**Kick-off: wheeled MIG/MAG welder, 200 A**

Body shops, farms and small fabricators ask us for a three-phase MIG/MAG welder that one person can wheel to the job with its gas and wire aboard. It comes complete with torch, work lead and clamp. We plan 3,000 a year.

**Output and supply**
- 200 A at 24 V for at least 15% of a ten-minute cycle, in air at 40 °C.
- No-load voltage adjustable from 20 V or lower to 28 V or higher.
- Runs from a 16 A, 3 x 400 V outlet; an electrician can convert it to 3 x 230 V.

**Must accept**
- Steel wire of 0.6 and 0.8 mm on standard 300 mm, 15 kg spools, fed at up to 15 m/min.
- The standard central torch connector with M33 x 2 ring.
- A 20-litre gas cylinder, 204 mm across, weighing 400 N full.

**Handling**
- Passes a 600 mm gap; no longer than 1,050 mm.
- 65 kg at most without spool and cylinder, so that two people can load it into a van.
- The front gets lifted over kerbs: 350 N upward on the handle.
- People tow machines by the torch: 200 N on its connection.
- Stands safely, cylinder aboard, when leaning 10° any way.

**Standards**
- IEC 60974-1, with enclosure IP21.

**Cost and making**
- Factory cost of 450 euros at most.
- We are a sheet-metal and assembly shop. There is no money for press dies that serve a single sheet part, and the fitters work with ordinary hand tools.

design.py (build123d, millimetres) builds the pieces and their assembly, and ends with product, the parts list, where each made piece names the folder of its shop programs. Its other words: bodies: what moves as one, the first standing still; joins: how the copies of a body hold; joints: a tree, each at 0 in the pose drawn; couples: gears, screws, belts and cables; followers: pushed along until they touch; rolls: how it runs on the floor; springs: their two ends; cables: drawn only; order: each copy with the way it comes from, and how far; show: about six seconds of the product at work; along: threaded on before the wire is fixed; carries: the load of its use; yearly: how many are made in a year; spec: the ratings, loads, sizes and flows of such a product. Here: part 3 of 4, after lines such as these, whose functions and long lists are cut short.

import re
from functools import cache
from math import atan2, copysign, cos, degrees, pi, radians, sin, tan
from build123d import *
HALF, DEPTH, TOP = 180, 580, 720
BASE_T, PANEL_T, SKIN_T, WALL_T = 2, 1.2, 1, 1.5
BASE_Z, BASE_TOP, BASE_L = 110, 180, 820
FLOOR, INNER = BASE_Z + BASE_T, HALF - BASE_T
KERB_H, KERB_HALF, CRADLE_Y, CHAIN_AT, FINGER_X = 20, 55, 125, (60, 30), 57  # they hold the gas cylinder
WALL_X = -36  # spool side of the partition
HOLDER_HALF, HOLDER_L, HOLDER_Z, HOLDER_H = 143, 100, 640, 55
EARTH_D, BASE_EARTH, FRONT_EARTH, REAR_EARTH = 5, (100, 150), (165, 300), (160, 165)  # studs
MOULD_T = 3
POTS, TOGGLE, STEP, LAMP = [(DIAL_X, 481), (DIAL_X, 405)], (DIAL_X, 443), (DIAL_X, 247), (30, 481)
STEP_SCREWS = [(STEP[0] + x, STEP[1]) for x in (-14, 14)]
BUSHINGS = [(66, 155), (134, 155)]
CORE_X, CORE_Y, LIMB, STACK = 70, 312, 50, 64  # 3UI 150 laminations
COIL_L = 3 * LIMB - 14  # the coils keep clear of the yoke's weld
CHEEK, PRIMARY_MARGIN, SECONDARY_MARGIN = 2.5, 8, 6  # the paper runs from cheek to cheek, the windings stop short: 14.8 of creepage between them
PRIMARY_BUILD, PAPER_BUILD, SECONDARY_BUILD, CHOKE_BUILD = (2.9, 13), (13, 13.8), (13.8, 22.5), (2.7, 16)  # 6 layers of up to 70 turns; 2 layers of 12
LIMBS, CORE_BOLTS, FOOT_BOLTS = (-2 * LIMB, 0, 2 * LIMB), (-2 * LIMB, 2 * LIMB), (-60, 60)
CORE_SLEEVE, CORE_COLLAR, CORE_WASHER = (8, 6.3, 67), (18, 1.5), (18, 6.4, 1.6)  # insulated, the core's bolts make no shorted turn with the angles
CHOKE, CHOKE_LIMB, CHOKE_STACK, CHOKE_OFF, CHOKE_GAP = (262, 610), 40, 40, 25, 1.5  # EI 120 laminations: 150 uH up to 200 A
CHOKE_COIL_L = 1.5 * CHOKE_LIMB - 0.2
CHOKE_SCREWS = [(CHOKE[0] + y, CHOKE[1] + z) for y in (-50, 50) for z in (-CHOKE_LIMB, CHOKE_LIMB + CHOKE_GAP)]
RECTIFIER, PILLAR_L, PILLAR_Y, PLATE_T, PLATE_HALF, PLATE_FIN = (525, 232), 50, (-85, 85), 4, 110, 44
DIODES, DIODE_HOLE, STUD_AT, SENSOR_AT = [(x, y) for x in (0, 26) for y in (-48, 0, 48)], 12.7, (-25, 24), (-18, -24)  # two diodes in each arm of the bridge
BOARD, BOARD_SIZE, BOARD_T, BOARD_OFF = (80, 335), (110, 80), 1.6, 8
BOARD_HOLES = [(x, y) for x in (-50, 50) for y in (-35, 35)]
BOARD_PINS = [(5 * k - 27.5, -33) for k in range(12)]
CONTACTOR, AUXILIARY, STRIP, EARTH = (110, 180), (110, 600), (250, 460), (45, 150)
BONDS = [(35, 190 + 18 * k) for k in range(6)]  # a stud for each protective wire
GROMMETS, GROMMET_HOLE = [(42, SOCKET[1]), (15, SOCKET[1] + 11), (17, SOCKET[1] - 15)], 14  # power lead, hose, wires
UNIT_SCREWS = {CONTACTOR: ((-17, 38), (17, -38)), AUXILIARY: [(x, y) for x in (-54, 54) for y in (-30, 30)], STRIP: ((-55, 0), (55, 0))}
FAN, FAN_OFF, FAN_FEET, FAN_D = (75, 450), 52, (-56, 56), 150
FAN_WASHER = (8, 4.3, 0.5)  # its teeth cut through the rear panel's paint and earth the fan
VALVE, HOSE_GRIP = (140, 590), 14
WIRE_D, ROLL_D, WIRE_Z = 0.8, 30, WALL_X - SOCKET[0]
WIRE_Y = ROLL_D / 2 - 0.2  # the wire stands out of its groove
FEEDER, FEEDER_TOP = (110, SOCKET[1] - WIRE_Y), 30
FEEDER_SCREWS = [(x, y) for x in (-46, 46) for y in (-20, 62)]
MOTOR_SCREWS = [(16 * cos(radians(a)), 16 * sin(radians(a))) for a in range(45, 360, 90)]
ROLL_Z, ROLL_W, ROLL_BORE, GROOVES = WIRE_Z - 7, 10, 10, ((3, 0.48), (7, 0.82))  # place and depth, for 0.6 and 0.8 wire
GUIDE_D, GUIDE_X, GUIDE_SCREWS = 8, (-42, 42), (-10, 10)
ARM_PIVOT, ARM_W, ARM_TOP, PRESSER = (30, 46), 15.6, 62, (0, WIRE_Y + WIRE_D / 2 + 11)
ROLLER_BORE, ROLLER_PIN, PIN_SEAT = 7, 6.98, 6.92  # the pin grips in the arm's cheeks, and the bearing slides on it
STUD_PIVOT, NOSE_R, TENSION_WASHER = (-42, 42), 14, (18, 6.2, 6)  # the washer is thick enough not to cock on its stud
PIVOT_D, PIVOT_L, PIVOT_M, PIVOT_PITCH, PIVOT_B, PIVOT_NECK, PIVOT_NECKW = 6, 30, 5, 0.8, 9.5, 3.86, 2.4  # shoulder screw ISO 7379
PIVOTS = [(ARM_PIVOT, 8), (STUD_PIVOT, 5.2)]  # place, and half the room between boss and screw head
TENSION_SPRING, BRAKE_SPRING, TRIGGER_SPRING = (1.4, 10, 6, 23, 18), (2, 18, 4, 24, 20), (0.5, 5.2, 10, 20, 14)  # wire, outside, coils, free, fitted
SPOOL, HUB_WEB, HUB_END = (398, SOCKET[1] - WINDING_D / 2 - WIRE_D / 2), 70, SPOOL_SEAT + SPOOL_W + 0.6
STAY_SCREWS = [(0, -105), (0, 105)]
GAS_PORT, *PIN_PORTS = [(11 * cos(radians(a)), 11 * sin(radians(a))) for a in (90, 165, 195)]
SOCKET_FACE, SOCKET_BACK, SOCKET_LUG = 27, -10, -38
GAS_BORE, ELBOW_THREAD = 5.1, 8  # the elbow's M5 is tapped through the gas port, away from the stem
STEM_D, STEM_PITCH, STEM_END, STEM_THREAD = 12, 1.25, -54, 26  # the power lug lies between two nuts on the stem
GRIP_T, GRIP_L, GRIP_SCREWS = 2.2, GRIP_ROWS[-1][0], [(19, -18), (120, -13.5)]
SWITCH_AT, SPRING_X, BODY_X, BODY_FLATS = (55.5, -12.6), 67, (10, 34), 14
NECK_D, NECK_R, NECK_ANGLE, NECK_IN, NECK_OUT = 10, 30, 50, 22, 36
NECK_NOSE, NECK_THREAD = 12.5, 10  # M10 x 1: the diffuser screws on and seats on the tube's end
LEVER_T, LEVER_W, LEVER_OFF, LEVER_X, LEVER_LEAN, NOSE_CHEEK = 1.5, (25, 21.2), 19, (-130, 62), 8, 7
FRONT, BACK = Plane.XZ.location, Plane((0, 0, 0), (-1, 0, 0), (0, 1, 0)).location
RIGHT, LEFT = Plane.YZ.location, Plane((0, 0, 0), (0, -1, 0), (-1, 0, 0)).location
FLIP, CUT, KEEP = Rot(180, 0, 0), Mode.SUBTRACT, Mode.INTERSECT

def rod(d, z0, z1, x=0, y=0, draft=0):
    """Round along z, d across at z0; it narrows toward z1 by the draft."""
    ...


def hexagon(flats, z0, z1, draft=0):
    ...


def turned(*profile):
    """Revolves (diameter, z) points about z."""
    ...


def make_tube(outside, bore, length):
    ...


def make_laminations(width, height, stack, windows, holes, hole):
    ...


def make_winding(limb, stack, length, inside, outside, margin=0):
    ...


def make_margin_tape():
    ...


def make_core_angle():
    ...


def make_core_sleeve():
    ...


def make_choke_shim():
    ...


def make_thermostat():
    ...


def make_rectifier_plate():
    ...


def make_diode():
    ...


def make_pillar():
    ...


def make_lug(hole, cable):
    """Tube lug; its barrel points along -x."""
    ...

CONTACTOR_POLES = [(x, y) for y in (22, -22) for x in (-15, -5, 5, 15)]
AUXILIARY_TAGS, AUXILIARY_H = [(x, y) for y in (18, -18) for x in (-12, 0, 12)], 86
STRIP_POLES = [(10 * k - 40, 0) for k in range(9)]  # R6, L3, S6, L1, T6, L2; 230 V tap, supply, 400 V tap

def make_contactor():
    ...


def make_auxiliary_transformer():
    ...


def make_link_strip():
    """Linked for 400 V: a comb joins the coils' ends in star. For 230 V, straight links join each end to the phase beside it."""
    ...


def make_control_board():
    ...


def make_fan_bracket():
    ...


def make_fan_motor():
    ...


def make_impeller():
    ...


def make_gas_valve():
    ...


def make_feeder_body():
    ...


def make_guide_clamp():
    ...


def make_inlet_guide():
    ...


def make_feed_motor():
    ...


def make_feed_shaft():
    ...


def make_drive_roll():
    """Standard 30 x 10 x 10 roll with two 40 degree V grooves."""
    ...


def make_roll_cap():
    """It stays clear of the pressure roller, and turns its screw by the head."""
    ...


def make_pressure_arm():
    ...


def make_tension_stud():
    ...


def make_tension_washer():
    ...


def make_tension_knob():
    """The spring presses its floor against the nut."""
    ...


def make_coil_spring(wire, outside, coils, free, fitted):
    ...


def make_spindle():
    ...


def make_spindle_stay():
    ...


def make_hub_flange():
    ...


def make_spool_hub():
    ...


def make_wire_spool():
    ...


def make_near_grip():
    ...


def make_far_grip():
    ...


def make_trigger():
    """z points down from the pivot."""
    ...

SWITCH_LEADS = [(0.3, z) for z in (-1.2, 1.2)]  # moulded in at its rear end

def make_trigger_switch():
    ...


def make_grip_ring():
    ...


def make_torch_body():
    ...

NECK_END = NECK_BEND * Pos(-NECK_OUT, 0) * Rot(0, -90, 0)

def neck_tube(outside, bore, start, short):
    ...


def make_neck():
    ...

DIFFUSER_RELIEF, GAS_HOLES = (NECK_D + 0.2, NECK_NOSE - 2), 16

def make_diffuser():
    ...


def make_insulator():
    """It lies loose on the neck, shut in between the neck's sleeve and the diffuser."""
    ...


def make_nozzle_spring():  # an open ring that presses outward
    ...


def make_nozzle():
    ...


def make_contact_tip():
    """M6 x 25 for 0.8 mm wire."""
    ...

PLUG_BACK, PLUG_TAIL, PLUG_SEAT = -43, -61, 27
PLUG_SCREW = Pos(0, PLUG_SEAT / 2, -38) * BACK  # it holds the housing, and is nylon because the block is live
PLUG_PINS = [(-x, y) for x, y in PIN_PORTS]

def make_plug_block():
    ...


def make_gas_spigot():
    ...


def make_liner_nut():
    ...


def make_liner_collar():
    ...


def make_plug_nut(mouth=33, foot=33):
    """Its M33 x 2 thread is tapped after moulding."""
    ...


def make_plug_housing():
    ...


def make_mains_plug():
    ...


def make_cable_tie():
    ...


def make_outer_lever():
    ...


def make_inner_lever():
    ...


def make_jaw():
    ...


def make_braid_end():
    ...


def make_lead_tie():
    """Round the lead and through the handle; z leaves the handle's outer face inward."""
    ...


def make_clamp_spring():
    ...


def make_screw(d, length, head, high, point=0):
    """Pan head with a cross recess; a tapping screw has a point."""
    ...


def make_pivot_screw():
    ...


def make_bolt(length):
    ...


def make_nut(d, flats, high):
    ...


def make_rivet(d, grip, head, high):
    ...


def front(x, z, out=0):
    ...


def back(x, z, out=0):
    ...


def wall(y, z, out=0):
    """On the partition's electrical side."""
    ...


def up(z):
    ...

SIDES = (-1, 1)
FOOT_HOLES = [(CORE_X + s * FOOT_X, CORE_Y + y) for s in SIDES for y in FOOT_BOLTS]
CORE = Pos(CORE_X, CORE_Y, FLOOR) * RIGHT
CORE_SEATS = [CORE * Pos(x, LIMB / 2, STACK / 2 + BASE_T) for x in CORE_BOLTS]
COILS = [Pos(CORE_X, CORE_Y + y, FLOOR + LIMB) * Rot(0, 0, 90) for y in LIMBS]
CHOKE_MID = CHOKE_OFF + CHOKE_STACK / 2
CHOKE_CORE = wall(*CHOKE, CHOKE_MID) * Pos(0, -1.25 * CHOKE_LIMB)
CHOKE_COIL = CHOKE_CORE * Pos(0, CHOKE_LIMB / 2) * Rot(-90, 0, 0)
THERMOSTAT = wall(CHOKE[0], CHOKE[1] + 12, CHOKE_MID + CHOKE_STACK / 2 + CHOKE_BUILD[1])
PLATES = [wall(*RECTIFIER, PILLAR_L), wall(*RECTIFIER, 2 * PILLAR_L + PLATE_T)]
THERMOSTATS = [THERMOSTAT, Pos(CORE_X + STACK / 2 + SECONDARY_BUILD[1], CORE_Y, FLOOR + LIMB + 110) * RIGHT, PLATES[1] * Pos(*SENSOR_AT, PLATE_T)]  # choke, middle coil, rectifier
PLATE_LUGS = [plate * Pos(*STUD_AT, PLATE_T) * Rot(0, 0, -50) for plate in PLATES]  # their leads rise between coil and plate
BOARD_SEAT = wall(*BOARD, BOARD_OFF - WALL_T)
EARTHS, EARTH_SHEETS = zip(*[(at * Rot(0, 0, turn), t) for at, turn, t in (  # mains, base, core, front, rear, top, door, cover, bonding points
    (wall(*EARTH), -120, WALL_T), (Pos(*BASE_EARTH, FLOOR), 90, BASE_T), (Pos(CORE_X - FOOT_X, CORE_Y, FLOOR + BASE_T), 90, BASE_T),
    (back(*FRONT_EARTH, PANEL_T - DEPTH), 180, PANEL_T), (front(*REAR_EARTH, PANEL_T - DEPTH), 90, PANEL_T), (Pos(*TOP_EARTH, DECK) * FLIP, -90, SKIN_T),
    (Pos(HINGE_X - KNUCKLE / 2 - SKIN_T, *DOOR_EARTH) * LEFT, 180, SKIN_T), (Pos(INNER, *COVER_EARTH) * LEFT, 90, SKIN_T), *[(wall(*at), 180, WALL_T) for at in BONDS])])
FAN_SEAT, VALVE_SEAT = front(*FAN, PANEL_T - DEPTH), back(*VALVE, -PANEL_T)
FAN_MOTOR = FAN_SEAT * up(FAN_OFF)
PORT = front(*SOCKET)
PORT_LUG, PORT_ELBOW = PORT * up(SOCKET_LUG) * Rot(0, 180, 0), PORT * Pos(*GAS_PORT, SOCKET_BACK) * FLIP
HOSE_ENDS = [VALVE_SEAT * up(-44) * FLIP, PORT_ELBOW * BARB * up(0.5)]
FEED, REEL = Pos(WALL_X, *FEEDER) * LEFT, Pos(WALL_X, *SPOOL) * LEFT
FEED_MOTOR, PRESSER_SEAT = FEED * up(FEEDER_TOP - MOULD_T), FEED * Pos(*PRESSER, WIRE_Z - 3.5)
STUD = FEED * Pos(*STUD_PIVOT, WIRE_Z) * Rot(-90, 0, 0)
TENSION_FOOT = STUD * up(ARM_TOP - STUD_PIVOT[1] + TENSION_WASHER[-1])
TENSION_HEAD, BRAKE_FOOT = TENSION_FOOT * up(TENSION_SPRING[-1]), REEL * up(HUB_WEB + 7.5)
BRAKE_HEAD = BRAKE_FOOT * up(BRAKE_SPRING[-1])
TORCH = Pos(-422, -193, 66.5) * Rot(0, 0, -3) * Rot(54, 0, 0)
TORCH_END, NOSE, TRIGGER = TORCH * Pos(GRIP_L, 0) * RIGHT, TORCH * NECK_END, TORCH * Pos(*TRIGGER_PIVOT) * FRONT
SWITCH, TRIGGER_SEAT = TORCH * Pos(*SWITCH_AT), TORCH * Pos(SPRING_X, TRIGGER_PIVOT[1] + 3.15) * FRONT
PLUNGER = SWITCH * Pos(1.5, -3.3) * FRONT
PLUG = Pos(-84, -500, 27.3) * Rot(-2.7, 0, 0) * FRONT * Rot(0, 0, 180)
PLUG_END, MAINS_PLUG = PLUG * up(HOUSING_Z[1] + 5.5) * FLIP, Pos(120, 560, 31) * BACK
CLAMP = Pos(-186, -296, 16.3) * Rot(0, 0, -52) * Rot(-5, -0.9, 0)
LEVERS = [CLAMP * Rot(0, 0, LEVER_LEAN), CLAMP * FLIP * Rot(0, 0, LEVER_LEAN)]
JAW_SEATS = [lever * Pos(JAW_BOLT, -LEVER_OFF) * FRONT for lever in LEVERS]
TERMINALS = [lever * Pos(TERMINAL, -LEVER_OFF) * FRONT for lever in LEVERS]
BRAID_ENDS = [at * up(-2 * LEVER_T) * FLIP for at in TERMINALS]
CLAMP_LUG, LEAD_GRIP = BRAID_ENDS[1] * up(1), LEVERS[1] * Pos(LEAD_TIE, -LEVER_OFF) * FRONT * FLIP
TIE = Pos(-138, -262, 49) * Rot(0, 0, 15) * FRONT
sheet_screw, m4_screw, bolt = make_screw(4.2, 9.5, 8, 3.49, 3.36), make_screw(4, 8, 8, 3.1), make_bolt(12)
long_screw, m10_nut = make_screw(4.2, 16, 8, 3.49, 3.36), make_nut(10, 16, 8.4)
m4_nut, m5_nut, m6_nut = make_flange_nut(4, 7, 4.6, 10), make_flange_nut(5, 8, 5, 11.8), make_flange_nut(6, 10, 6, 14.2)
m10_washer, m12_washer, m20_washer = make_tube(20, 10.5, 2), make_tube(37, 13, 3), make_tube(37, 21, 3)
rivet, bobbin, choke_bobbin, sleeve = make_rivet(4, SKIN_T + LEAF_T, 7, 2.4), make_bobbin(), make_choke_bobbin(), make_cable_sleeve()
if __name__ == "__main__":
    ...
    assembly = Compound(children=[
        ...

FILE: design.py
        *[at * end * make_margin_tape() for at in COILS for end in (up(0), up(COIL_L) * FLIP)],  # Margin tape
        *[at * make_winding(LIMB, STACK, COIL_L, *PAPER_BUILD) for at in COILS],  # Coil insulation

        *[at * make_winding(LIMB, STACK, COIL_L, *SECONDARY_BUILD, SECONDARY_MARGIN) for at in COILS],  # Secondary winding
        *[Pos(CORE_X + s * STACK / 2, CORE_Y, FLOOR) * Rot(0, 0, 90 - 90 * s) * make_core_angle() for s in SIDES],  # Core angle
        *[at * make_core_sleeve() for at in CORE_SEATS],  # Core sleeve
        *[at * up(CORE_COLLAR[1]) * make_tube(*CORE_WASHER) for at in CORE_SEATS],  # Core washer
        *[at * up(CORE_COLLAR[1] + CORE_WASHER[2]) * make_bolt(80) for at in CORE_SEATS],  # Core bolt
        *[CORE * Pos(x, LIMB / 2, -STACK / 2 - BASE_T) * FLIP * m6_nut for x in CORE_BOLTS],  # Core nut
        *[Pos(x, y, FLOOR + BASE_T) * bolt for x, y in FOOT_HOLES],  # Foot bolt
        *[Pos(x, y, BASE_Z) * FLIP * m6_nut for x, y in FOOT_HOLES],  # Foot nut
        CHOKE_CORE * make_laminations(3 * CHOKE_LIMB, 2 * CHOKE_LIMB, CHOKE_STACK, [(-40, -20, 20), (20, 40, 20)], [(-50, 10), (50, 10)], 6.6),  # Choke core-1
        CHOKE_CORE * Pos(0, 2 * CHOKE_LIMB + CHOKE_GAP / 2) * Rot(0, 90, 0) * make_choke_shim(),  # Choke shim-1
        CHOKE_CORE * Pos(0, 2 * CHOKE_LIMB + CHOKE_GAP) * make_laminations(3 * CHOKE_LIMB, CHOKE_LIMB / 2, CHOKE_STACK, [], [(-50, 10), (50, 10)], 6.6),  # Choke yoke-1
        *[CHOKE_COIL * end * choke_bobbin for end in (up(0), up(CHOKE_COIL_L) * FLIP)],  # Choke bobbin
        CHOKE_COIL * make_winding(CHOKE_LIMB, CHOKE_STACK, CHOKE_COIL_L, *CHOKE_BUILD),  # Choke winding-1
        *[wall(*at) * make_nut(6, 10, CHOKE_OFF) for at in CHOKE_SCREWS],  # Choke standoff
        *[wall(*at, -WALL_T) * FLIP * bolt for at in CHOKE_SCREWS],  # Standoff bolt
        *[wall(*at, CHOKE_MID + CHOKE_STACK / 2) * make_screw(6, 50, 12, 4.6) for at in CHOKE_SCREWS],  # Choke screw
        *[at * make_thermostat() for at in THERMOSTATS[:2]],  # Thermostat
        THERMOSTATS[2] * (make_thermostat() + rod(4, -10, 0)),  # Plate thermostat-1
        THERMOSTATS[2] * up(-PLATE_T) * FLIP * m4_nut,  # Thermostat nut-1
        *[at * make_rectifier_plate() for at in PLATES],  # Rectifier plate
        *[PLATES[0] * Pos(*at) * make_diode() for at in DIODES],  # Minus diode
        *[PLATES[1] * Pos(*at) * make_diode() for at in DIODES],  # Plus diode
        *[at * Pos(0, y, -PILLAR_L) * make_pillar() for at in PLATES for y in PILLAR_Y],  # Pillar
        *[wall(*RECTIFIER, -WALL_T) * Pos(0, y) * FLIP * bolt for y in PILLAR_Y],  # Pillar bolt
        *[PLATES[1] * Pos(0, y, PLATE_T) * m6_nut for y in PILLAR_Y],  # Pillar nut
        *[at * up(-PLATE_T) * FLIP * make_bolt(16) for at in PLATE_LUGS],  # Plate bolt
        *[at * make_lug(6.5, 9) for at in PLATE_LUGS],  # Plate lug
        *[at * up(2) * m6_nut for at in PLATE_LUGS],  # Plate nut

        wall(*CONTACTOR) * make_contactor(),  # Contactor-1
        wall(*AUXILIARY) * make_auxiliary_transformer(),  # Auxiliary transformer-1
        wall(*STRIP) * make_link_strip(),  # Link strip-1
        *[wall(y + u, z + v, 2.5) * sheet_screw for (y, z), spots in UNIT_SCREWS.items() for u, v in spots],  # Unit screw

        BOARD_SEAT * make_control_board(),  # Control board-1
        *[BOARD_SEAT * Pos(x, y, -BOARD_OFF) * make_tube(4.2, 3, BOARD_OFF) for x, y in BOARD_HOLES],  # Board standoff
        *[BOARD_SEAT * Pos(x, y, BOARD_T) * make_screw(3, 6, 5.6, 2.4) for x, y in BOARD_HOLES],  # Board screw
        *[at * up(-t) * rod(EARTH_D, 0, 12) for at, t in zip(EARTHS, EARTH_SHEETS)],  # Earth stud
        *[at * make_lug(5.3, 4) for at in EARTHS],  # Earth lug
        *[at * up(2) * m5_nut for at in EARTHS],  # Earth nut
        FAN_SEAT * make_fan_bracket(),  # Fan bracket-1
        *[back(FAN[0] + x, FAN[1]) * make_tube(*FAN_WASHER) for x in FAN_FEET],  # Fan washer
        *[back(FAN[0] + x, FAN[1], FAN_WASHER[2]) * sheet_screw for x in FAN_FEET],  # Fan screw
        FAN_MOTOR * make_fan_motor(),  # Fan motor-1
        FAN_MOTOR * rod(5, -29.9, 45.8),  # Fan shaft-1
        *[FAN_MOTOR * Pos(x, 0, WALL_T) * m4_nut for x in (-24, 24)],  # Fan nut
        FAN_MOTOR * up(27) * make_impeller(),  # Impeller-1
        VALVE_SEAT * make_gas_valve(),  # Gas valve-1
        back(*VALVE) * make_nut(13, 17, 4),  # Valve nut-1

        FEED * make_feeder_body(),  # Feeder body-1
        *[FEED * Pos(x, y, -WALL_T) * FLIP * long_screw for x, y in FEEDER_SCREWS],  # Feeder screw
        FEED_MOTOR * make_feed_motor(),  # Feed motor-1
        FEED_MOTOR * make_feed_shaft(),  # Feed shaft-1
        *[FEED * Pos(x, y, FEEDER_TOP) * m4_screw for x, y in MOTOR_SCREWS],  # Motor screw
        FEED * up(ROLL_Z) * make_drive_roll(),  # Drive roll-1
        FEED * up(ROLL_Z + ROLL_W) * make_roll_cap(),  # Roll cap-1
        FEED * up(ROLL_Z + ROLL_W + MOULD_T) * (hexagon(7, 0, 2.8) + rod(4, -10, 0)),  # Cap screw-1
        *[FEED * Pos(x, WIRE_Y, WIRE_Z) * make_guide_clamp() for x in GUIDE_X],  # Guide clamp
        *[FEED * Pos(x, WIRE_Y + y, WIRE_Z + 4) * make_screw(3.5, 13, 6.6, 2.9, 2.8) for x in GUIDE_X for y in GUIDE_SCREWS],  # Guide screw
        FEED * Pos(-17, WIRE_Y, WIRE_Z) * LEFT * make_inlet_guide(),  # Inlet guide-1
        FEED * make_pressure_arm(),  # Pressure arm-1
        *[FEED * Pos(*at, WIRE_Z + half - PIVOT_L) * make_pivot_screw() for at, half in PIVOTS],  # Pivot screw
        *[FEED * Pos(*at, WIRE_Z + half - PIVOT_L) * FLIP * make_nut(5, 8, 15) for at, half in PIVOTS],  # Pivot nut
        FEED * Pos(*PRESSER, WIRE_Z - 8) * rod(ROLLER_PIN, 0, 16),  # Roller pin-1
        PRESSER_SEAT * make_tube(11.8, ROLLER_BORE, 7),  # Roller inner ring-1
        PRESSER_SEAT * make_tube(22, 11.9, 7),  # Roller outer ring-1
        STUD * make_tension_stud(),  # Tension stud-1
        TENSION_FOOT * up(-TENSION_WASHER[-1]) * make_tension_washer(),  # Tension washer-1
        TENSION_FOOT * make_coil_spring(*TENSION_SPRING),  # Tension spring-1
        TENSION_HEAD * up(MOULD_T) * make_nut(6, 10, 5.2),  # Tension nut-1
        TENSION_HEAD * make_tension_knob(),  # Tension knob-1
        REEL * make_spindle(),  # Spindle-1
        wall(*SPOOL) * make_spindle_stay(),  # Spindle stay-1
        *[REEL * Pos(*at) * sheet_screw for at in STAY_SCREWS],  # Stay screw
        *[REEL * up(z) * m12_washer for z in (0, -WALL_T - BASE_T - 3)],  # Spindle washer
        REEL * up(-WALL_T - BASE_T - 3) * FLIP * make_nut(12, 18, 10.8),  # Spindle nut-1
        REEL * up(3) * m20_washer,  # Friction washer-1
        REEL * make_hub_flange(),  # Hub flange-1
        REEL * make_spool_hub(),  # Spool hub-1
        BRAKE_FOOT * up(-2.5) * make_tube(30, 10.5, 2.5),  # Brake washer-1
        BRAKE_FOOT * make_coil_spring(*BRAKE_SPRING),  # Brake spring-1
        BRAKE_HEAD * m10_washer,  # Spring washer-1
        BRAKE_HEAD * up(2) * (m10_nut + up(8.4) * make_tube(15, 10, 3)),  # Brake nut-1
        REEL * make_wire_spool(),  # Wire spool-1
        PORT * rod(WIRE_D, -SPOOL[0] - 60, -30),  # Welding wire-1

        TORCH * make_near_grip(),  # Near grip-1
        TORCH * make_far_grip(),  # Far grip-1
        *[TORCH * Pos(x, y, -4) * FLIP * make_screw(2.9, 13, 5.5, 2.41, 2.32) for x, y in GRIP_SCREWS],  # Grip screw
        TRIGGER * make_trigger(),  # Trigger-1
        TRIGGER_SEAT * make_coil_spring(*TRIGGER_SPRING),  # Trigger spring-1
        SWITCH * make_trigger_switch(),  # Trigger switch-1
        PLUNGER * rod(1.6, 0, 4),  # Switch plunger-1
        TORCH_END * make_grip_ring(),  # Grip ring-1
        *[at * sleeve for at in (TORCH_END * up(8), PLUG_END)],  # Cable sleeve
        TORCH * RIGHT * make_torch_body(),  # Torch body-1
        TORCH * make_neck(),  # Neck-1
        TORCH * neck_tube(14, NECK_D, 6, 12),  # Neck sleeve-1
        NOSE * make_diffuser(),  # Diffuser-1
        NOSE * make_insulator(),  # Nozzle insulator-1
        NOSE * make_nozzle_spring(),  # Nozzle spring-1
        NOSE * make_contact_tip(),  # Contact tip-1
        NOSE * make_nozzle(),  # Nozzle-1
        PLUG * make_plug_block(),  # Plug block-1
        PLUG * Pos(*GAS_PORT) * make_gas_spigot(),  # Gas spigot-1
        PLUG * Pos(*GAS_PORT, 5.7) * Torus(2.25, 0.5),  # Spigot O-ring-1
        *[PLUG * Pos(*at) * turned((0, PLUG_BACK - 4), (2, PLUG_BACK - 4), (2, 7), (0.8, 8.5), (0, 8.5)) for at in PLUG_PINS],  # Trigger pin
        *[PLUG * Pos(*at, PLUG_BACK - 1) * make_tube(3.26, 2, 1 - PLUG_BACK) for at in PLUG_PINS],  # Pin sleeve
        PLUG * up(22.4) * Torus(3, 0.5),  # Liner O-ring-1
        PLUG * make_liner_collar(),  # Liner collar-1
        PLUG * make_liner_nut(),  # Liner nut-1
        PLUG * make_plug_nut(),  # Plug nut-1
        PLUG * make_plug_housing(),  # Plug housing-1
        PLUG * PLUG_SCREW * up(2.5) * make_screw(5, 8, 9.5, 3.7),  # Plug screw-1
        TIE * make_cable_tie(),  # Cable tie-1
        MAINS_PLUG * make_mains_plug(),  # Mains plug-1

        LEVERS[0] * make_outer_lever(),  # Outer lever-1
        LEVERS[1] * make_inner_lever(),  # Inner lever-1
        *[at * make_jaw() for at in LEVERS],  # Jaw
        *[at * make_bolt(8) for at in JAW_SEATS],  # Jaw bolt
        *[at * up(-2 * LEVER_T) * FLIP * make_nut(6, 10, 3.2) for at in JAW_SEATS],  # Jaw nut
        TERMINALS[0] * FLIP * rod(EARTH_D, 0, 12),  # Braid stud-1
        TERMINALS[1] * bolt,  # Terminal bolt-1
        *[at * make_braid_end() for at in BRAID_ENDS],  # Braid end
        BRAID_ENDS[0] * up(1) * m5_nut,  # Braid nut-1
        CLAMP_LUG * up(2) * m6_nut,  # Terminal nut-1
        LEAD_GRIP * make_lead_tie(),  # Lead tie-1
        CLAMP_LUG * make_lug(6.5, 9),  # Clamp lug-1
        CLAMP * make_clamp_spring(),  # Clamp spring-1
        CLAMP * up(-9) * make_tube(18, 6.4, 18),  # Clamp bush-1
        CLAMP * up(LEVER_W[0] / 2) * make_rivet(6, LEVER_W[0], 10.5, 3.6),  # Clamp rivet-1
    ])


# ---- Product
def copies(text):
    """'Bobbin 1-2, Door' names Bobbin-1, Bobbin-2 and Door-1."""
    items = [re.fullmatch(r"(.+?)(?: (\d+)(?:-(\d+))?)?", item).groups() for item in text.split(", ")]
    return [f"{name}-{k}" for name, first, last in items for k in range(int(first or 1), int(last or first or 1) + 1)]


def spot(place, x=0, y=0, z=0):
    return [round(v, 3) for v in (place * Pos(x, y, z)).position]


def way(place, sign=1):
    return [round(sign * v, 5) for v in place.z_axis.direction]


def made(names, material, finish, **more):
    return {name: {"folder": name.lower().replace(" ", "_"), "material": material, "finish": finish, **more} for name in names.split(", ")}


def standard(names, size, **more):
    return {name: {"bought": size, **more} for name in names.split(", ")}


def bought(names, what, material, finish, grams, *threads, **more):
    return standard(names, what, material=material, finish=finish, grams=grams, **({"threads": list(threads)} if threads else {}), **more)


def thread(male, d, pitch, z0, z1, x=0, y=0):
    return {"male": male, "d": d, "pitch": pitch, "from": [x, y, z0], "to": [x, y, z1]}


def joint(name, kind, on, place, span=None, **more):
    return {"name": name, "type": kind, "on": on, "moves": name, "at": spot(place), "axis": way(place), **({"range": span} if span else {}), **more}


def join(kind, *pairs):
    return [[a, b, kind] for many, one in pairs for a in copies(many) for b in copies(one)]


def put(text, side=None, travel=30, **more):
    return {"put": [text] if text[0] == "@" else copies(text), **({"from": side, "travel": travel} if side else {}), **more}


def group(name, side, travel, *steps):
    return [{"group": name, "steps": list(steps)}, put("@" + name, side, travel)]


def earthing(*studs):
    return [put(f"Earth {name} {k}", way(EARTHS[k - 1], sign), 15) for k in studs for name, sign in (("stud", -1), ("lug", 1), ("nut", 1))]


def jaw_steps(k, *terminal):
    inward, outward = way(JAW_SEATS[k - 1], -1), way(JAW_SEATS[k - 1])
    return [put(f"Jaw {k}", inward), put(f"Jaw bolt {k}", outward), *[put(name, inward) for name in (f"Jaw nut {k}", f"Braid end {k}", *terminal)]]


def flange_nuts(names, d, pitch, high, grams):
    return bought(names, f"serrated flange nut M{d}, class 8, zinc plated", "steel", "zinc steel", grams, thread(False, d, pitch, 0, high))


def cable(d, finish, *points, start=("frame", 0)):
    """Runs smoothly through the points; a place stands for a terminal, which is left along its z. start: the body that carries the first so many points."""
    path = [Vector(p) for k, at in enumerate(points) for p in ([spot(at), spot(at, z=1.5 * d + 5)][::-1 if k else 1] if isinstance(at, Location) else [at])]
    legs = [(b - a).normalized() for a, b in zip(path, path[1:])]
    turns = [legs[0], *[(a + b).normalized() for a, b in zip(legs, legs[1:])], legs[-1]]
    return {"d": d, "finish": finish, "through": [
        [start[0] if k < start[1] else "frame", [round(v, 2) for v in p], [round(v, 3) for v in t]] for k, (p, t) in enumerate(zip(path, turns))]}


def stiff(d, finish, *route, bend=3):
    """A heavy lead or hose: straight runs, and at each corner an arc of bend x d. Each end is a terminal and how far along its z the first corner lies."""
    (first, lead_out), *corners, (last, lead_in) = route
    path = [Vector(p) for p in (spot(first), spot(first, z=lead_out), *corners, spot(last, z=lead_in), spot(last))]
    through = [(path[0], path[1] - path[0])]
    for a, b, c in zip(path, path[1:], path[2:]):
        u, v = (b - a).normalized(), (c - b).normalized()
        half = radians(u.get_angle(v)) / 2
        leg, inward = bend * d * tan(half), (v - u).normalized() * bend * d * (1 / cos(half) - 1)
        through += [(b - u * leg, u), (b + inward, u + v), (b + v * leg, v)]
    through.append((path[-1], path[-1] - path[-2]))
    return {"d": d, "finish": finish, "through": [["frame", [round(v, 2) for v in p], [round(v, 3) for v in t.normalized()]] for p, t in through]}


def lug_end(place, hole, cable_d):
    return place * Pos(-hole / 2 - 19, 0, cable_d / 2) * LEFT


def coil(radii, heights, start, step, x=-285, y=-297):
    return [(x + r * cos(radians(start + k * step)), y + r * sin(radians(start + k * step)), z) for k, (r, z) in enumerate(zip(radii, heights))]


UP, DOWN, OUT, IN, FORE, AFT = [0, 0, 1], [0, 0, -1], [1, 0, 0], [-1, 0, 0], [0, -1, 0], [0, 1, 0]
FAR, TIP = way(TORCH, -1), way(NOSE)
DOOR_OPEN, ARM_OPEN, STUD_OPEN, CLAMP_OPEN = 184, 149, 100, 26

# Terminals
pins = [BOARD_SEAT * Pos(x, y - 3, BOARD_T + 3) * FRONT for x, y in BOARD_PINS]
poles = [wall(*CONTACTOR) * Pos(x, y, 60) for x, y in CONTACTOR_POLES]
tags = [wall(*AUXILIARY) * Pos(x, y, AUXILIARY_H) for x, y in AUXILIARY_TAGS]
links = [wall(*STRIP) * Pos(x, y, 18) for x, y in STRIP_POLES]
decks = [[front(*STEP) * Pos(0, 29 * s, -PANEL_T - 28.5 - 13 * k) * Rot(-90 * s, 0, 0) for k in range(6)] for s in SIDES]
taps, ends = ([at * Pos(0, s * (STACK / 2 + 7), COIL_L - CHEEK - PRIMARY_MARGIN) for at in COILS] for s in SIDES)  # the leads leave in glass sleeving
starts, finishes = ([Pos(CORE_X + STACK / 2 + SECONDARY_BUILD[1], CORE_Y + y + v, FLOOR + LIMB + 25 + 35 * k) * RIGHT for k, y in enumerate(LIMBS)] for v in (12, -12))
minus, plus = ([plate * Pos(*at, 24) for at in DIODES] for plate in PLATES)
choke = [THERMOSTAT * Pos(x, -28) for x in (-10, 10)]
cutouts = [at * Pos(x, 0, 20) for at in THERMOSTATS for x in (-4, 4)]
lamp = [front(*LAMP) * Pos(x, 0, -36) * FLIP for x in (-3, 3)]
valve = [VALVE_SEAT * Pos(x, 38, -35) * FLIP for x in (-6, 6)]
fan = [FAN_MOTOR * Pos(x, -53, -17) * FRONT for x in (-8, 8)]
motor = [FEED_MOTOR * Pos(x, 0, -114) * FLIP for x in (-14, 14)]
speed, timer = ([front(*at) * Pos(x, -16, -PANEL_T - 3.8) * FLIP for x in (-5, 0)] for at in POTS)
toggle = [front(*TOGGLE) * Pos(x, 0, -PANEL_T - 28) * FLIP for x in (-9.5, 0)]
trigger = [PORT * Pos(*at, SOCKET_BACK - 6) * FLIP for at in PIN_PORTS]
cord_end = back(*BUSHINGS[1], 12 - DEPTH)
mains_earth, *earths = [lug_end(at, 5.3, 4) for at in EARTHS]
wire_way = [(WALL_X + x, *GROMMETS[2]) for x in (-6, 8)]

OVER_CLAMP = [4.5] * 6 + [35, 35] + [4.5] * 4

torch_run = [spot(TORCH_END, z=10), spot(TORCH_END, z=58), (-152, -226, 62), spot(TIE, y=8),
             *coil([157, 156, 155, 150, 140, 132, 135, 143, 150, 158, 160, 160, 160, 152, 150, 152, 155, 158, 164, 166, 163, 161, 158, 156, 160, 176],
                   [50, 42, 37, 35, 32, 26, 24, 38, 43, 25, 22, 22, 22, 20, 10, 8, 22, 24, 10, 7.5, 7.5, 7.5, 7.5, 7.5, 7.5, 10], -20, -41),
             (-92, -250, 22), spot(PLUG_END, z=50), spot(PLUG_END)]

wiring = [
    cable(15, "dark grey rubber", TORCH * Pos(BODY_X[1] + 14, 0) * RIGHT, *torch_run, PLUG * up(PLUG_TAIL) * FLIP),  # torch cable: power lead and gas tube, crimped at both ends
    cable(4, "zinc steel", NOSE * up(20) * FLIP, spot(NOSE, z=-NECK_OUT), spot(TORCH, -2), spot(TORCH, BODY_X[1] + 14), *torch_run, spot(PLUG, z=PLUG_TAIL), PLUG * up(14) * FLIP),  # its liner
    *[cable(1.2, "white PVC", SWITCH * Pos(8.4, *lead) * RIGHT, spot(TORCH, 90, -9, 5), *torch_run, PLUG * Pos(*at, PLUG_BACK - 4) * FLIP) for lead, at in zip(SWITCH_LEADS, PLUG_PINS)],  # its trigger pair
    cable(9, "dark grey rubber", choke[0], (92, 238, 572), (75, 150, 340), (66, 140, 175), spot(front(*BUSHINGS[0]), z=-40), spot(front(*BUSHINGS[0]), z=12), (50, -48, 140),
          (24, -85, 92), (-15, -120, 35), (-90, -170, 8), *coil([150, 148, 120, 112, 130, 142, 142, 143, 152, 142], OVER_CLAMP[:10], 50, 45),
          *coil([108, 104, 116, 132, 132, 132, 136], OVER_CLAMP[2:], 140, 42), *coil([160, 176, 160], [5, 9, 14], 52, 13),
          spot(LEAD_GRIP, -22, z=6), spot(LEAD_GRIP, z=6), lug_end(CLAMP_LUG, 6.5, 9)),  # work lead
    cable(4, "copper", *[at * Pos(14, 0, 2) * RIGHT for at in BRAID_ENDS], start=("clamp", 2)),  # braid from jaw to jaw
    cable(10, "black rubber", spot(cord_end), spot(front(*BUSHINGS[1]), z=12), (124, -44, 146), (100, -62, 118), (76, -52, 101), (70, -10, 103), (85, 120, 102), (150, 300, 72),
          *coil([85] * 25, [41 - 1.5 * k for k in range(25)], 0, 45, 85, 410), (168, 460, 6), (130, 510, 24), MAINS_PLUG * FLIP),
    stiff(9, "red rubber", (lug_end(PLATE_LUGS[1], 6.5, 9), 25), (76, 456, 380), (8, 390, 395), (8, 75, 400), (lug_end(PORT_LUG, 13, 9), 54)),
    stiff(9, "black rubber", (lug_end(PLATE_LUGS[0], 6.5, 9), 25), (10, 420, 470), (choke[1], 45)),
    stiff(7, "black rubber", (HOSE_ENDS[0] * up(HOSE_GRIP), 15), (130, 300, 520), (40, 70, 520), (HOSE_ENDS[1] * up(HOSE_GRIP), 53), bend=6),  # gas hose
    cable(3, "green yellow PVC", cord_end, (90, 45, 185), (0, 55, 195), mains_earth),
    *[cable(2.5, "green yellow PVC", lug, *run, (-12, 76, z), bond) for lug, bond, (_, z), run in zip([*earths[:5], earths[6]], earths[7:], BONDS, (
        [(105, 100, 150), (60, 76, 185)], [(-5, 250, 135), (-15, 150, 235), (-12, 90, 235)], [(60, 70, 290)], [*[(163, y, 130) for y in (530, 450, 320, 200)], (140, 140, 160), (62, 120, 245)],
        [(-66, 60, 640), (-58, 32, 520), (-56, 30, 442), *wire_way, (-10, 16, 300)], [(150, 130, 430), (60, 110, 290)]))],
    cable(2.5, "green yellow PVC", earths[5], (-104, 220, 692), (-102, 205, 660), (-80, 180, 640), (-68, 160, 675), earths[4], start=("door", 3)),  # the door's strap, with slack for the hinge
    *[cable(3, "brown PVC", cord_end, (95, 70, 180), poles[k]) for k in range(3)],
    *[cable(3, "black PVC", poles[4 + k], (70, 80, 170), decks[0][k]) for k in range(3)],
    *[stiff(7, "grey PVC", (decks[1][k], 25 + 10 * k), (130, 145, 315 + 10 * k), (taps[k], 28 + 10 * k)) for k in range(3)],  # six taps in each sleeve
    *[cable(3, "black PVC", ends[k], (22, 220 + 50 * k, 395), links[2 * k]) for k in range(3)],
    *[cable(3, "black PVC", poles[4 + k], (46, 140, 150), (30, 140, 300), links[(2 * k + 3) % 6]) for k in range(3)],  # linked to the coils' ends for 230 V
    *[stiff(6, "white rubber", (starts[k], 22), (148, 470, 187 + 48 * k), (plus[k], 40)) for k in range(3)],
    *[stiff(6, "white rubber", (plus[k], 20), spot(plus[k], -55, 0, 20), spot(minus[k], -55, 0, 20), (minus[k], 20)) for k in range(3)],
    *[stiff(4, "white rubber", (diodes[k], 14), (diodes[k + 3], 14)) for diodes in (minus, plus) for k in range(3)],
    *[stiff(6, "white rubber", (finishes[k], out), (starts[k - 1], out)) for k, out in enumerate((40, 31, 31))],  # delta
    *[cable(2, "brown PVC", poles[k], (70, 95, 205), decks[0][4 + k]) for k in range(2)],
    cable(2, "brown PVC", decks[1][4], (85, 130, 520), tags[0]),
    cable(2, "brown PVC", decks[1][5], (40, 180, 430), links[7]),
    *[cable(2, "brown PVC", links[6 + 2 * k], (50, 180, 530), tags[1 + k]) for k in range(2)],  # the 230 and 400 V taps
    *[cable(2, "brown PVC", tags[k], (50, 190, 540), (-15, 330, 500), (-20, 500, 470), (-5, 548, 385), fan[k]) for k in range(2)],  # on the 230 V tap
    cable(2, "red PVC", tags[3], (90, 190, 600), cutouts[0]),  # the thermostats lie in the board's supply: arc, gas and wire all stop
    cable(2, "red rubber", cutouts[1], (150, 290, 450), cutouts[2]),
    cable(2, "red rubber", cutouts[3], (165, 440, 250), cutouts[4]),
    cable(2, "red rubber", cutouts[5], (168, 420, 380), (130, 130, 380), (25, 50, 330), pins[0]),
    cable(2, "red PVC", tags[5], (65, 60, 520), (25, 50, 330), pins[1]),
    *[cable(1.6, "white PVC", trigger[k], (-72, 26, 442), *wire_way, (-5, 30, 420), (10, 75, 330), pins[4 + k]) for k in range(2)],
    *[cable(2, "red PVC", motor[k], (55, 95, 380), pins[6 + k]) for k in range(2)],
    cable(2, "blue PVC", pins[3], (50, 110, 260), poles[3]),
    cable(2, "blue PVC", poles[7], (60, 135, 200), (20, 80, 270), pins[2]),
    cable(2, "blue PVC", pins[3], (75, 170, 410), (125, 370, 600), valve[0]),
    cable(2, "blue PVC", pins[2], (70, 170, 400), (120, 380, 600), valve[1]),
    cable(1.6, "yellow PVC", tags[3], (65, 70, 540), lamp[0]),  # the lamp lies across the thermostats
    cable(1.6, "yellow PVC", pins[0], (30, 55, 340), lamp[1]),
    *[cable(1.6, "grey PVC", speed[k], (60, 50, 400), pins[8 + k]) for k in range(2)],
    cable(1.6, "grey PVC", timer[0], (60, 60, 350), pins[10]),
    cable(1.6, "grey PVC", timer[1], (104, 45, 410), toggle[0]),
    cable(1.6, "grey PVC", toggle[1], (70, 70, 380), pins[11]),
    cable(6, "zinc steel", (HOLDER_HALF, DEPTH + CHAIN_AT[0], HOLDER_Z + CHAIN_AT[1]), (100, DEPTH + 55, HOLDER_Z + 10), (FINGER_X, DEPTH + 7, HOLDER_Z + HOLDER_H + 14), (30, DEPTH + 48, HOLDER_Z + 10),
          (-10, DEPTH + 70, HOLDER_Z - 90), (-60, DEPTH + 85, HOLDER_Z - 90), (-100, DEPTH + 95, HOLDER_Z + 8), (-HOLDER_HALF, DEPTH + CHAIN_AT[0], HOLDER_Z + CHAIN_AT[1])),  # cylinder chain
]

product = {
    "name": "MIG/MAG welder 200 A",
    "yearly": 3000,
    "pieces": {
        **made("Base, Front panel, Rear panel, Cylinder holder", "steel DC01", "#2b2b2b paint"),
        **made("Top", "aluminium 5052-H32", "#2b2b2b paint"),
        **made("Door, Cover", "aluminium 5052-H32", "#808080 paint"),
        **made("Partition, Axle saddle, Core angle, Fan bracket, Spindle stay", "galvanised steel DX51D", "zinc steel"),
        **made("Handle bracket, Castor plate", "structural steel S355", "zinc steel"),
        **made("Outer lever, Inner lever", "steel DC01", "zinc steel"),
        **made("Mat", "rubber EPDM", "#262626 rubber"),
        **made("Front frame", "PP", "#303030 plastic"),
        **made("Handle", "PA6-GF30", "#505050 plastic"),
        **made("Dial knob, Step knob, Tension knob", "ABS", "black plastic"),
        **made("Finger pull", "PP", "black plastic"),
        **made("Socket flange, Feeder body, Pressure arm, Guide clamp, Roll cap, Hub flange, Plug nut, Plug housing", "PA6-GF30", "#383838 plastic"),
        **made("Spool hub, Impeller, Grip ring", "PA6", "#383838 plastic"),
        **made("Near grip, Far grip, Trigger", "PA6-GF30", "#787878 plastic"),
        **made("Bobbin, Choke bobbin", "PBT-GF30 V0", "black plastic"),
        **made("Cable sleeve", "TPE", "#383838 rubber"),
        **made("Axle", "mild steel S235", "zinc steel"),
        **made("Spindle", "free-cutting steel 11SMnPb30", "zinc steel", threads=[thread(True, 12, 1.75, 0, -20), thread(True, 10, 1.5, 77, 113)]),
        **made("Tension stud, Tension washer, Handle post", "free-cutting steel 11SMnPb30", "zinc steel"),
        **made("Drive roll", "bearing steel 100Cr6", "blackened steel"),
        **made("Rectifier plate", "aluminium 5052-H32", "aluminium"),
        **made("Torch body, Gas spigot", "brass C360", "brass"),
        **made("Torch socket", "brass C360", "brass", threads=[thread(True, 33, 2, 17, SOCKET_FACE), thread(True, STEM_D, STEM_PITCH, STEM_END + STEM_THREAD, STEM_END),
                                                               thread(False, 5, 0.8, SOCKET_BACK, SOCKET_BACK + ELBOW_THREAD, *GAS_PORT)]),
        **made("Outlet tube, Inlet guide", "brass C260", "brass"),
        **made("Neck", "brass C260", "brass", threads=[{"male": True, "d": NECK_D, "pitch": 1, "from": spot(NECK_END, z=NECK_NOSE - NECK_THREAD), "to": spot(NECK_END, z=NECK_NOSE)}]),
        **made("Plug block", "brass C360", "brass", threads=[thread(True, 10, 1, 14, 22), {"male": False, "d": 5, "pitch": 0.8, "from": spot(PLUG_SCREW), "to": spot(PLUG_SCREW, z=-7)}]),
        **made("Liner nut", "brass C360", "brass", threads=[thread(False, 10, 1, 12, 23.5)]),
        **made("Diffuser", "brass C360", "brass", threads=[thread(False, 6, 1, 18, 28), thread(False, NECK_D, 1, 3, DIFFUSER_RELIEF[1])]),
        **made("Contact tip", "copper", "copper", threads=[thread(True, 6, 1, 20, 26.5)]),
        **made("Jaw", "copper", "copper"),
        **made("Nozzle", "brass C360", "nickel"),
        **made("Choke shim", "phenolic laminate", "#505050 plastic"),
        **made("Tension spring, Brake spring, Trigger spring, Clamp spring", "spring steel", "steel"),
        **made("Control board", "FR4", "green"),
        **standard("Base screw, Cover screw, Seam screw, Deck screw, Floor screw, Holder screw, Flange screw, Unit screw, Fan screw, Stay screw", "TAPPING 4.2x9.5", finish="zinc steel"),
        **standard("Feeder screw", "TAPPING 4.2x16"), **standard("Tie screw", "ISO7045 M5x12"), **standard("Tie insert", "INSERT M5x10"),
        **standard("Guide screw", "TAPPING 3.5x13"), **standard("Grip screw", "TAPPING 2.9x13"),
        **standard("Frame screw", "ISO4762 M6x12", finish="blackened steel"), **standard("Handle screw", "ISO4762 M6x80", finish="blackened steel"),
        **standard("Switch screw, Motor screw", "ISO7045 M4x8"), **standard("Cap screw", "ISO4017 M4x10"), **standard("Board screw", "ISO7045 M3x6"), **standard("Choke screw", "ISO7045 M6x50"),
        **standard("Saddle bolt, Foot bolt, Pillar bolt, Standoff bolt, Terminal bolt, Bracket bolt", "ISO4017 M6x12"),
        **standard("Jaw bolt", "ISO4017 M6x8"), **standard("Jaw nut", "ISO4035 M6"), **standard("Plate bolt", "ISO4017 M6x16"), **standard("Core bolt", "ISO4017 M6x80"),
        **flange_nuts("Fan nut, Thermostat nut", 4, 0.7, 4.6, 1.3), **flange_nuts("Earth nut, Braid nut", 5, 0.8, 5, 2.1), **flange_nuts("Castor nut", 10, 1.5, 10, 13),
        **flange_nuts("Saddle nut, Core nut, Foot nut, Pillar nut, Plate nut, Terminal nut, Bracket nut", 6, 1, 6, 3.8),
        **standard("Knob screw, Tube screw", "ISO4026 M3x5"), **standard("Knob insert", "INSERT M3x4"), **standard("Tension nut", "ISO4032 M6"),
        **standard("Spindle nut", "ISO4032 M12"), **standard("Brake nut", "ISO7040 M10"),
        **standard("Frame washer", "ISO7089 M6"), **standard("Spring washer", "ISO7089 M10"), **standard("Wheel washer", "ISO7089 M20"), **standard("Friction washer", "NYLON M20"),
        **standard("Clinch nut", "CLINCH M6"), **standard("Board standoff", "STANDOFF M3x8"), **standard("Earth stud, Braid stud", "STUD M5x12"),
        **standard("Top rivet, Door rivet", "RIVET 4x2.2"), **standard("Clamp rivet", "RIVET 6x25"),
        **standard("Roller inner ring, Roller outer ring", "BEARING 627"), **standard("Spigot O-ring", "ORING 3.5x1"), **standard("Liner O-ring", "ORING 5x1"),
        **bought("Spindle washer", "large or penny washer ISO7093 M12, 37 x 3, zinc steel", "steel", "zinc steel", 22),
        **bought("Brake washer", "large or penny washer ISO7093 M10, 30 x 2.5, zinc steel", "steel", "zinc steel", 12),
        **bought("Core washer", "large or penny washer ISO7093 M6, 18 x 1.6, zinc steel", "steel", "zinc steel", 2.8),
        **bought("Core sleeve", "insulating sleeve with collar for an M6 core bolt, 8 x 67, collar 18 x 1.5", "PA6-GF30", "black plastic", 2.2),
        **bought("Fan washer", "serrated lock washer DIN6798 A 4.3, 8 x 0.5", "spring steel", "zinc steel", 0.15),
        **bought("Socket washer", "serrated conical lock washer M12, 18 x 13 x 1", "spring steel", "zinc steel", 1),
        **bought("Socket nut", "thin nut M12x1.25, brass", "brass", "brass", 9, thread(False, STEM_D, STEM_PITCH, 0, 6)),
        **bought("Pivot screw", "shoulder screw 6 x 30, M5, ISO 7379, 12.9", "alloy steel 12.9", "blackened steel", 10.4, thread(True, PIVOT_M, PIVOT_PITCH, -PIVOT_NECKW, -PIVOT_B)),
        **bought("Choke standoff", "hexagon spacer M6 x 25, 10 across flats, tapped through", "steel", "zinc steel", 12, thread(False, 6, 1, 0, CHOKE_OFF)),
        **bought("Pivot nut", "coupling nut DIN6334 M5 x 15", "steel", "zinc steel", 4, thread(False, 5, 0.8, 0, 15)),
        **bought("Roller pin", "knurled pin 7 f7 x 16, knurled 4 long at one end", "steel", "steel", 5),
        **bought("Limiter", "compression limiter for M6, 8 x 6.4 x 3", "steel", "zinc steel", 0.4),
        **bought("Plug screw", "pan head screw M5 x 8, glass-filled nylon", "PA6-GF30", "black plastic", 0.5, thread(True, 5, 0.8, 0, -8)),
        **bought("Socket pin", "slotted spring pin ISO8752 3 x 8", "spring steel", "zinc steel", 0.3),
        **bought("Clamp bush", "round spacer M6 x 18, bore 6.4, outside 18, nylon", "PA6", "black plastic", 5),
        **bought("Grommet", "rubber grommet with tapered lip, for a 14 mm hole, 14 x 10, 1.5 mm panel", "rubber", "black rubber", 1, flexible=True),
        **bought("Hose end", "gas hose 4 x 7", "rubber", "black rubber", 0.4),
        **bought("Hose clip", "ear clamp for 7 mm hose", "stainless steel", "steel", 0.6),
        **bought("Nozzle insulator", "ceramic torch insulator for a 16 mm nozzle and 10 mm neck", "steatite ceramic", "#505050 plastic", 5),
        **bought("Nozzle spring", "nozzle spring ring for a 16 mm bore, wire 1.2", "stainless spring steel 301", "steel", 0.4, flexible=True),
        **bought("Liner collar", "torch liner 1.5 x 4, 3 m, with brass collar", "brass", "brass", 2),
        **bought("Potentiometer nut", "panel nut M7x0.75", "brass", "nickel", 1, thread(False, 7, 0.75, 0, 2)),
        **bought("Switch nut", "panel nut M12x1", "brass", "nickel", 1, thread(False, 12, 1, 0, 2)),
        **bought("Lamp nut", "panel nut M16x1", "brass", "nickel", 2, thread(False, 16, 1, 0, 2.5)),
        **bought("Valve nut", "back nut G1/4", "brass", "brass", 4, thread(False, 13, 1.337, 0, 4)),
        **bought("Axle pin", "slotted spring pin ISO8752 5 x 32", "spring steel", "zinc steel", 3),
        **bought("Fixed leaf, Door leaf", "butt hinge 60 x 60", "steel", "#808080 paint", 20),
        **bought("Wheel centre", "solid rubber wheel 200 x 44, bore 20, 150 kg", "PP", "#282828 plastic", 250),
        **bought("Wheel tyre", "solid rubber wheel 200 x 44, bore 20, 150 kg", "rubber", "#333333 rubber", 900),
        **bought("Castor head", "swivel castor 80 with M10 stem, 60 kg", "steel", "zinc steel", 90, thread(True, 10, 1.5, 0, 20)),
        **bought("Castor fork", "swivel castor 80 with M10 stem, 60 kg", "steel", "zinc steel", 160),
        **bought("Castor wheel", "swivel castor 80 with M10 stem, 60 kg", "PP", "#282828 plastic", 100),
        **bought("Speed potentiometer", "rotary potentiometer 16 mm, 10k linear, D shaft", "steel", "zinc steel", 5, thread(True, 7, 0.75, -PANEL_T, 7 - PANEL_T)),
        **bought("Speed shaft", "rotary potentiometer 16 mm, 10k linear, D shaft", "aluminium", "aluminium", 2),
        **bought("Timer potentiometer", "rotary potentiometer 16 mm, 100k linear, D shaft", "steel", "zinc steel", 5, thread(True, 7, 0.75, -PANEL_T, 7 - PANEL_T)),
        **bought("Timer shaft", "rotary potentiometer 16 mm, 100k linear, D shaft", "aluminium", "aluminium", 2),
        **bought("Timer switch", "toggle switch on-off, M12, 250 V 6 A", "brass", "nickel", 18, thread(True, 12, 1, -PANEL_T, 12 - PANEL_T)),
        **bought("Timer lever", "toggle switch on-off, M12, 250 V 6 A", "brass", "nickel", 3),
        **bought("Step switch", "rotary cam switch 0-6, 3 poles and auxiliary, 400 V 16 A", "PA6", "grey plastic", 330, *[thread(False, 4, 0.7, -PANEL_T, -PANEL_T - 10, x - STEP[0]) for x, _ in STEP_SCREWS]),
        **bought("Step shaft", "rotary cam switch 0-6, 3 poles and auxiliary, 400 V 16 A", "steel", "zinc steel", 11),
        **bought("Lamp", "signal lamp 16 mm, LED 24 V 0.5 W", "PC", "#707070 plastic", 8, thread(True, 16, 1, 0, -23)),
        **bought("Cable bushing", "strain relief bushing for 9 to 10 mm cable, hole 22", "PA6", "black plastic", 6),
        **bought("Trigger contact", "socket contact 2 mm in a ribbed insulating sleeve", "brass", "brass", 2), **bought("Trigger pin", "pin contact 2 mm in a ribbed insulating sleeve", "brass", "brass", 1),
        **bought("Contact sleeve", "socket contact 2 mm in a ribbed insulating sleeve", "PA6", "black plastic", 0.3), **bought("Pin sleeve", "pin contact 2 mm in a ribbed insulating sleeve", "PA6", "black plastic", 0.2),
        **bought("Hose elbow", "swivel hose elbow M5 for 4 mm hose, with seals", "brass", "brass", 6, thread(True, 5, 0.8, 0, -5)),
        **bought("Socket lug", "tube cable lug 16 mm2, M12", "copper", "tin", 11), **bought("Plate lug, Clamp lug", "tube cable lug 16 mm2, M6", "copper", "tin", 10),
        **bought("Braid end", "copper earthing braid 10 mm2 with M6 eyes", "copper", "tin", 2.5),
        **bought("Lead tie", "stainless cable tie 2.5 wide", "stainless steel", "steel", 0.5, flexible=True),
        **bought("Earth lug", "tube cable lug 2.5 mm2, M5", "copper", "tin", 2),
        **bought("Core", "stack of E laminations 3UI 150, 64 thick", "electrical steel", "dark steel", 16450), **bought("Yoke", "stack of I laminations 3UI 150, 64 thick", "electrical steel", "dark steel", 5870),
        **bought("Choke core", "stack of E laminations EI 120, 40 thick", "electrical steel", "dark steel", 2200), **bought("Choke yoke", "stack of I laminations EI 120, 40 thick", "electrical steel", "dark steel", 720),
        **bought("Primary winding", "enamelled aluminium wire 1.5 mm, 400 turns, tapped from 222", "aluminium", "copper", 530),
        **bought("Coil insulation", "aramid insulating paper 0.25, three turns", "aramid paper", "white plastic", 30),
        **bought("Joint wrap", "aramid insulating paper 0.25, 24 wide, two turns", "aramid paper", "white plastic", 3),
        **bought("Margin tape", "aramid margin tape 8 wide, wound up with each layer", "aramid paper", "white plastic", 20),
        **bought("Secondary winding", "enamelled aluminium strip 4 x 9, 24 turns", "aluminium", "copper", 800),
        **bought("Choke winding", "enamelled aluminium strip 4 x 9, 15 turns", "aluminium", "copper", 330),
        **bought("Thermostat", "bimetal thermostat, opens at 130 C, 250 V 10 A", "aluminium", "aluminium", 5),
        **bought("Plate thermostat", "bimetal thermostat with M4 stud, opens at 120 C, 250 V 10 A", "brass", "brass", 8, thread(True, 4, 0.7, 0, -10)),
        **bought("Minus diode", "knurled press-fit avalanche diode 12.7 mm, 50 A 200 V, anode on case", "copper", "nickel", 8), **bought("Plus diode", "knurled press-fit avalanche diode 12.7 mm, 50 A 200 V, cathode on case", "copper", "nickel", 8),
        **bought("Pillar", "insulating pillar M6 x 50, male and female", "bakelite", "black plastic", 20, thread(False, 6, 1, 0, 13), thread(True, 6, 1, PILLAR_L, PILLAR_L + 12)),
        **bought("Contactor", "contactor, 3 poles 400 V 18 A, coil 24 V", "PA6", "grey plastic", 350),
        **bought("Auxiliary transformer", "control transformer 400 V to 230 V tap and isolated 24 V, 160 VA, with fuse", "steel", "dark steel", 2500),
        **bought("Link strip", "terminal board, 9 poles with star-delta links, 400 V 25 A", "bakelite", "black plastic", 70),
        **bought("Fan motor", "shaded-pole motor 230 V, 30 W, frame 61, stack 20, knurled shaft", "steel", "dark steel", 600, *[thread(True, 4, 0.7, 0, 25, x) for x in (-24, 24)]),
        **bought("Fan shaft", "shaded-pole motor 230 V, 30 W, frame 61, stack 20, knurled shaft", "steel", "steel", 12),
        **bought("Gas valve", "solenoid gas valve 24 V 5 W, normally shut, G1/4", "brass", "brass", 150, thread(True, 13, 1.337, 0, 12)),
        **bought("Feed motor", "planetary gear motor 42 mm, 24 V 40 W, 200 rpm", "steel", "zinc steel", 650, *[thread(False, 4, 0.7, 0, -8, *at) for at in MOTOR_SCREWS]),
        **bought("Feed shaft", "planetary gear motor 42 mm, 24 V 40 W, 200 rpm", "steel", "steel", 19, thread(False, 4, 0.7, 17.5, 7)),
        **standard("Trigger switch, Switch plunger", "sealed subminiature microswitch 12.8 mm with side leads, 30 V 1 A, trips at 0.8 of 2.4 travel", material="PA6", finish="black plastic"),
        **bought("Neck sleeve", "silicone tube 10 x 14", "silicone", "#505050 rubber", 6),
        **bought("Cable tie", "hook-and-loop cable tie 12 x 100", "PA6", "white plastic", 1, flexible=True),
        **bought("Mains plug", "CEE plug 16 A 400 V, 3 poles and earth", "PA6", "#303030 plastic", 150),
        **bought("Wire spool", "spool D300 of welding wire 0.8 mm, 15 kg", "steel", "copper", 15000),

        **bought("Welding wire", "welding wire 0.8 mm", "steel", "copper", 2),
    },

    "bodies": {name: copies(text) if text else [] for name, text in {
        "frame": "Base",
        "door": "Door, Finger pull, Door leaf 1-2, Door rivet 1-4, Earth stud 7, Earth lug 7, Earth nut 7",
        "left wheel": "Wheel centre 1, Wheel tyre 1", "right wheel": "Wheel centre 2, Wheel tyre 2",
        "left swivel": "Castor fork 1", "right swivel": "Castor fork 2", "left castor": "Castor wheel 1", "right castor": "Castor wheel 2",
        "speed": "Speed shaft, Dial knob 1, Knob insert 1, Knob screw 1", "spot time": "Timer shaft, Dial knob 2, Knob insert 2, Knob screw 2", "timer": "Timer lever",
        "step": "Step shaft, Step knob, Knob insert 3, Knob screw 3", "fan": "Fan shaft, Impeller",
        "feed": "Feed shaft, Drive roll, Roll cap, Cap screw", "arm": "Pressure arm, Roller pin, Roller inner ring", "roller": "Roller outer ring",
        "stud": "Tension stud, Tension spring", "washer": "Tension washer", "tension": "Tension knob, Tension nut", "wire": "Welding wire", "spool": "Hub flange, Spool hub, Wire spool", "brake": "Brake washer",
        "trigger": "Trigger", "plunger": "Switch plunger", "plug nut": "Plug nut", "clamp": "Outer lever, Jaw 1, Jaw bolt 1, Jaw nut 1, Braid stud, Braid end 1, Braid nut"}.items()},
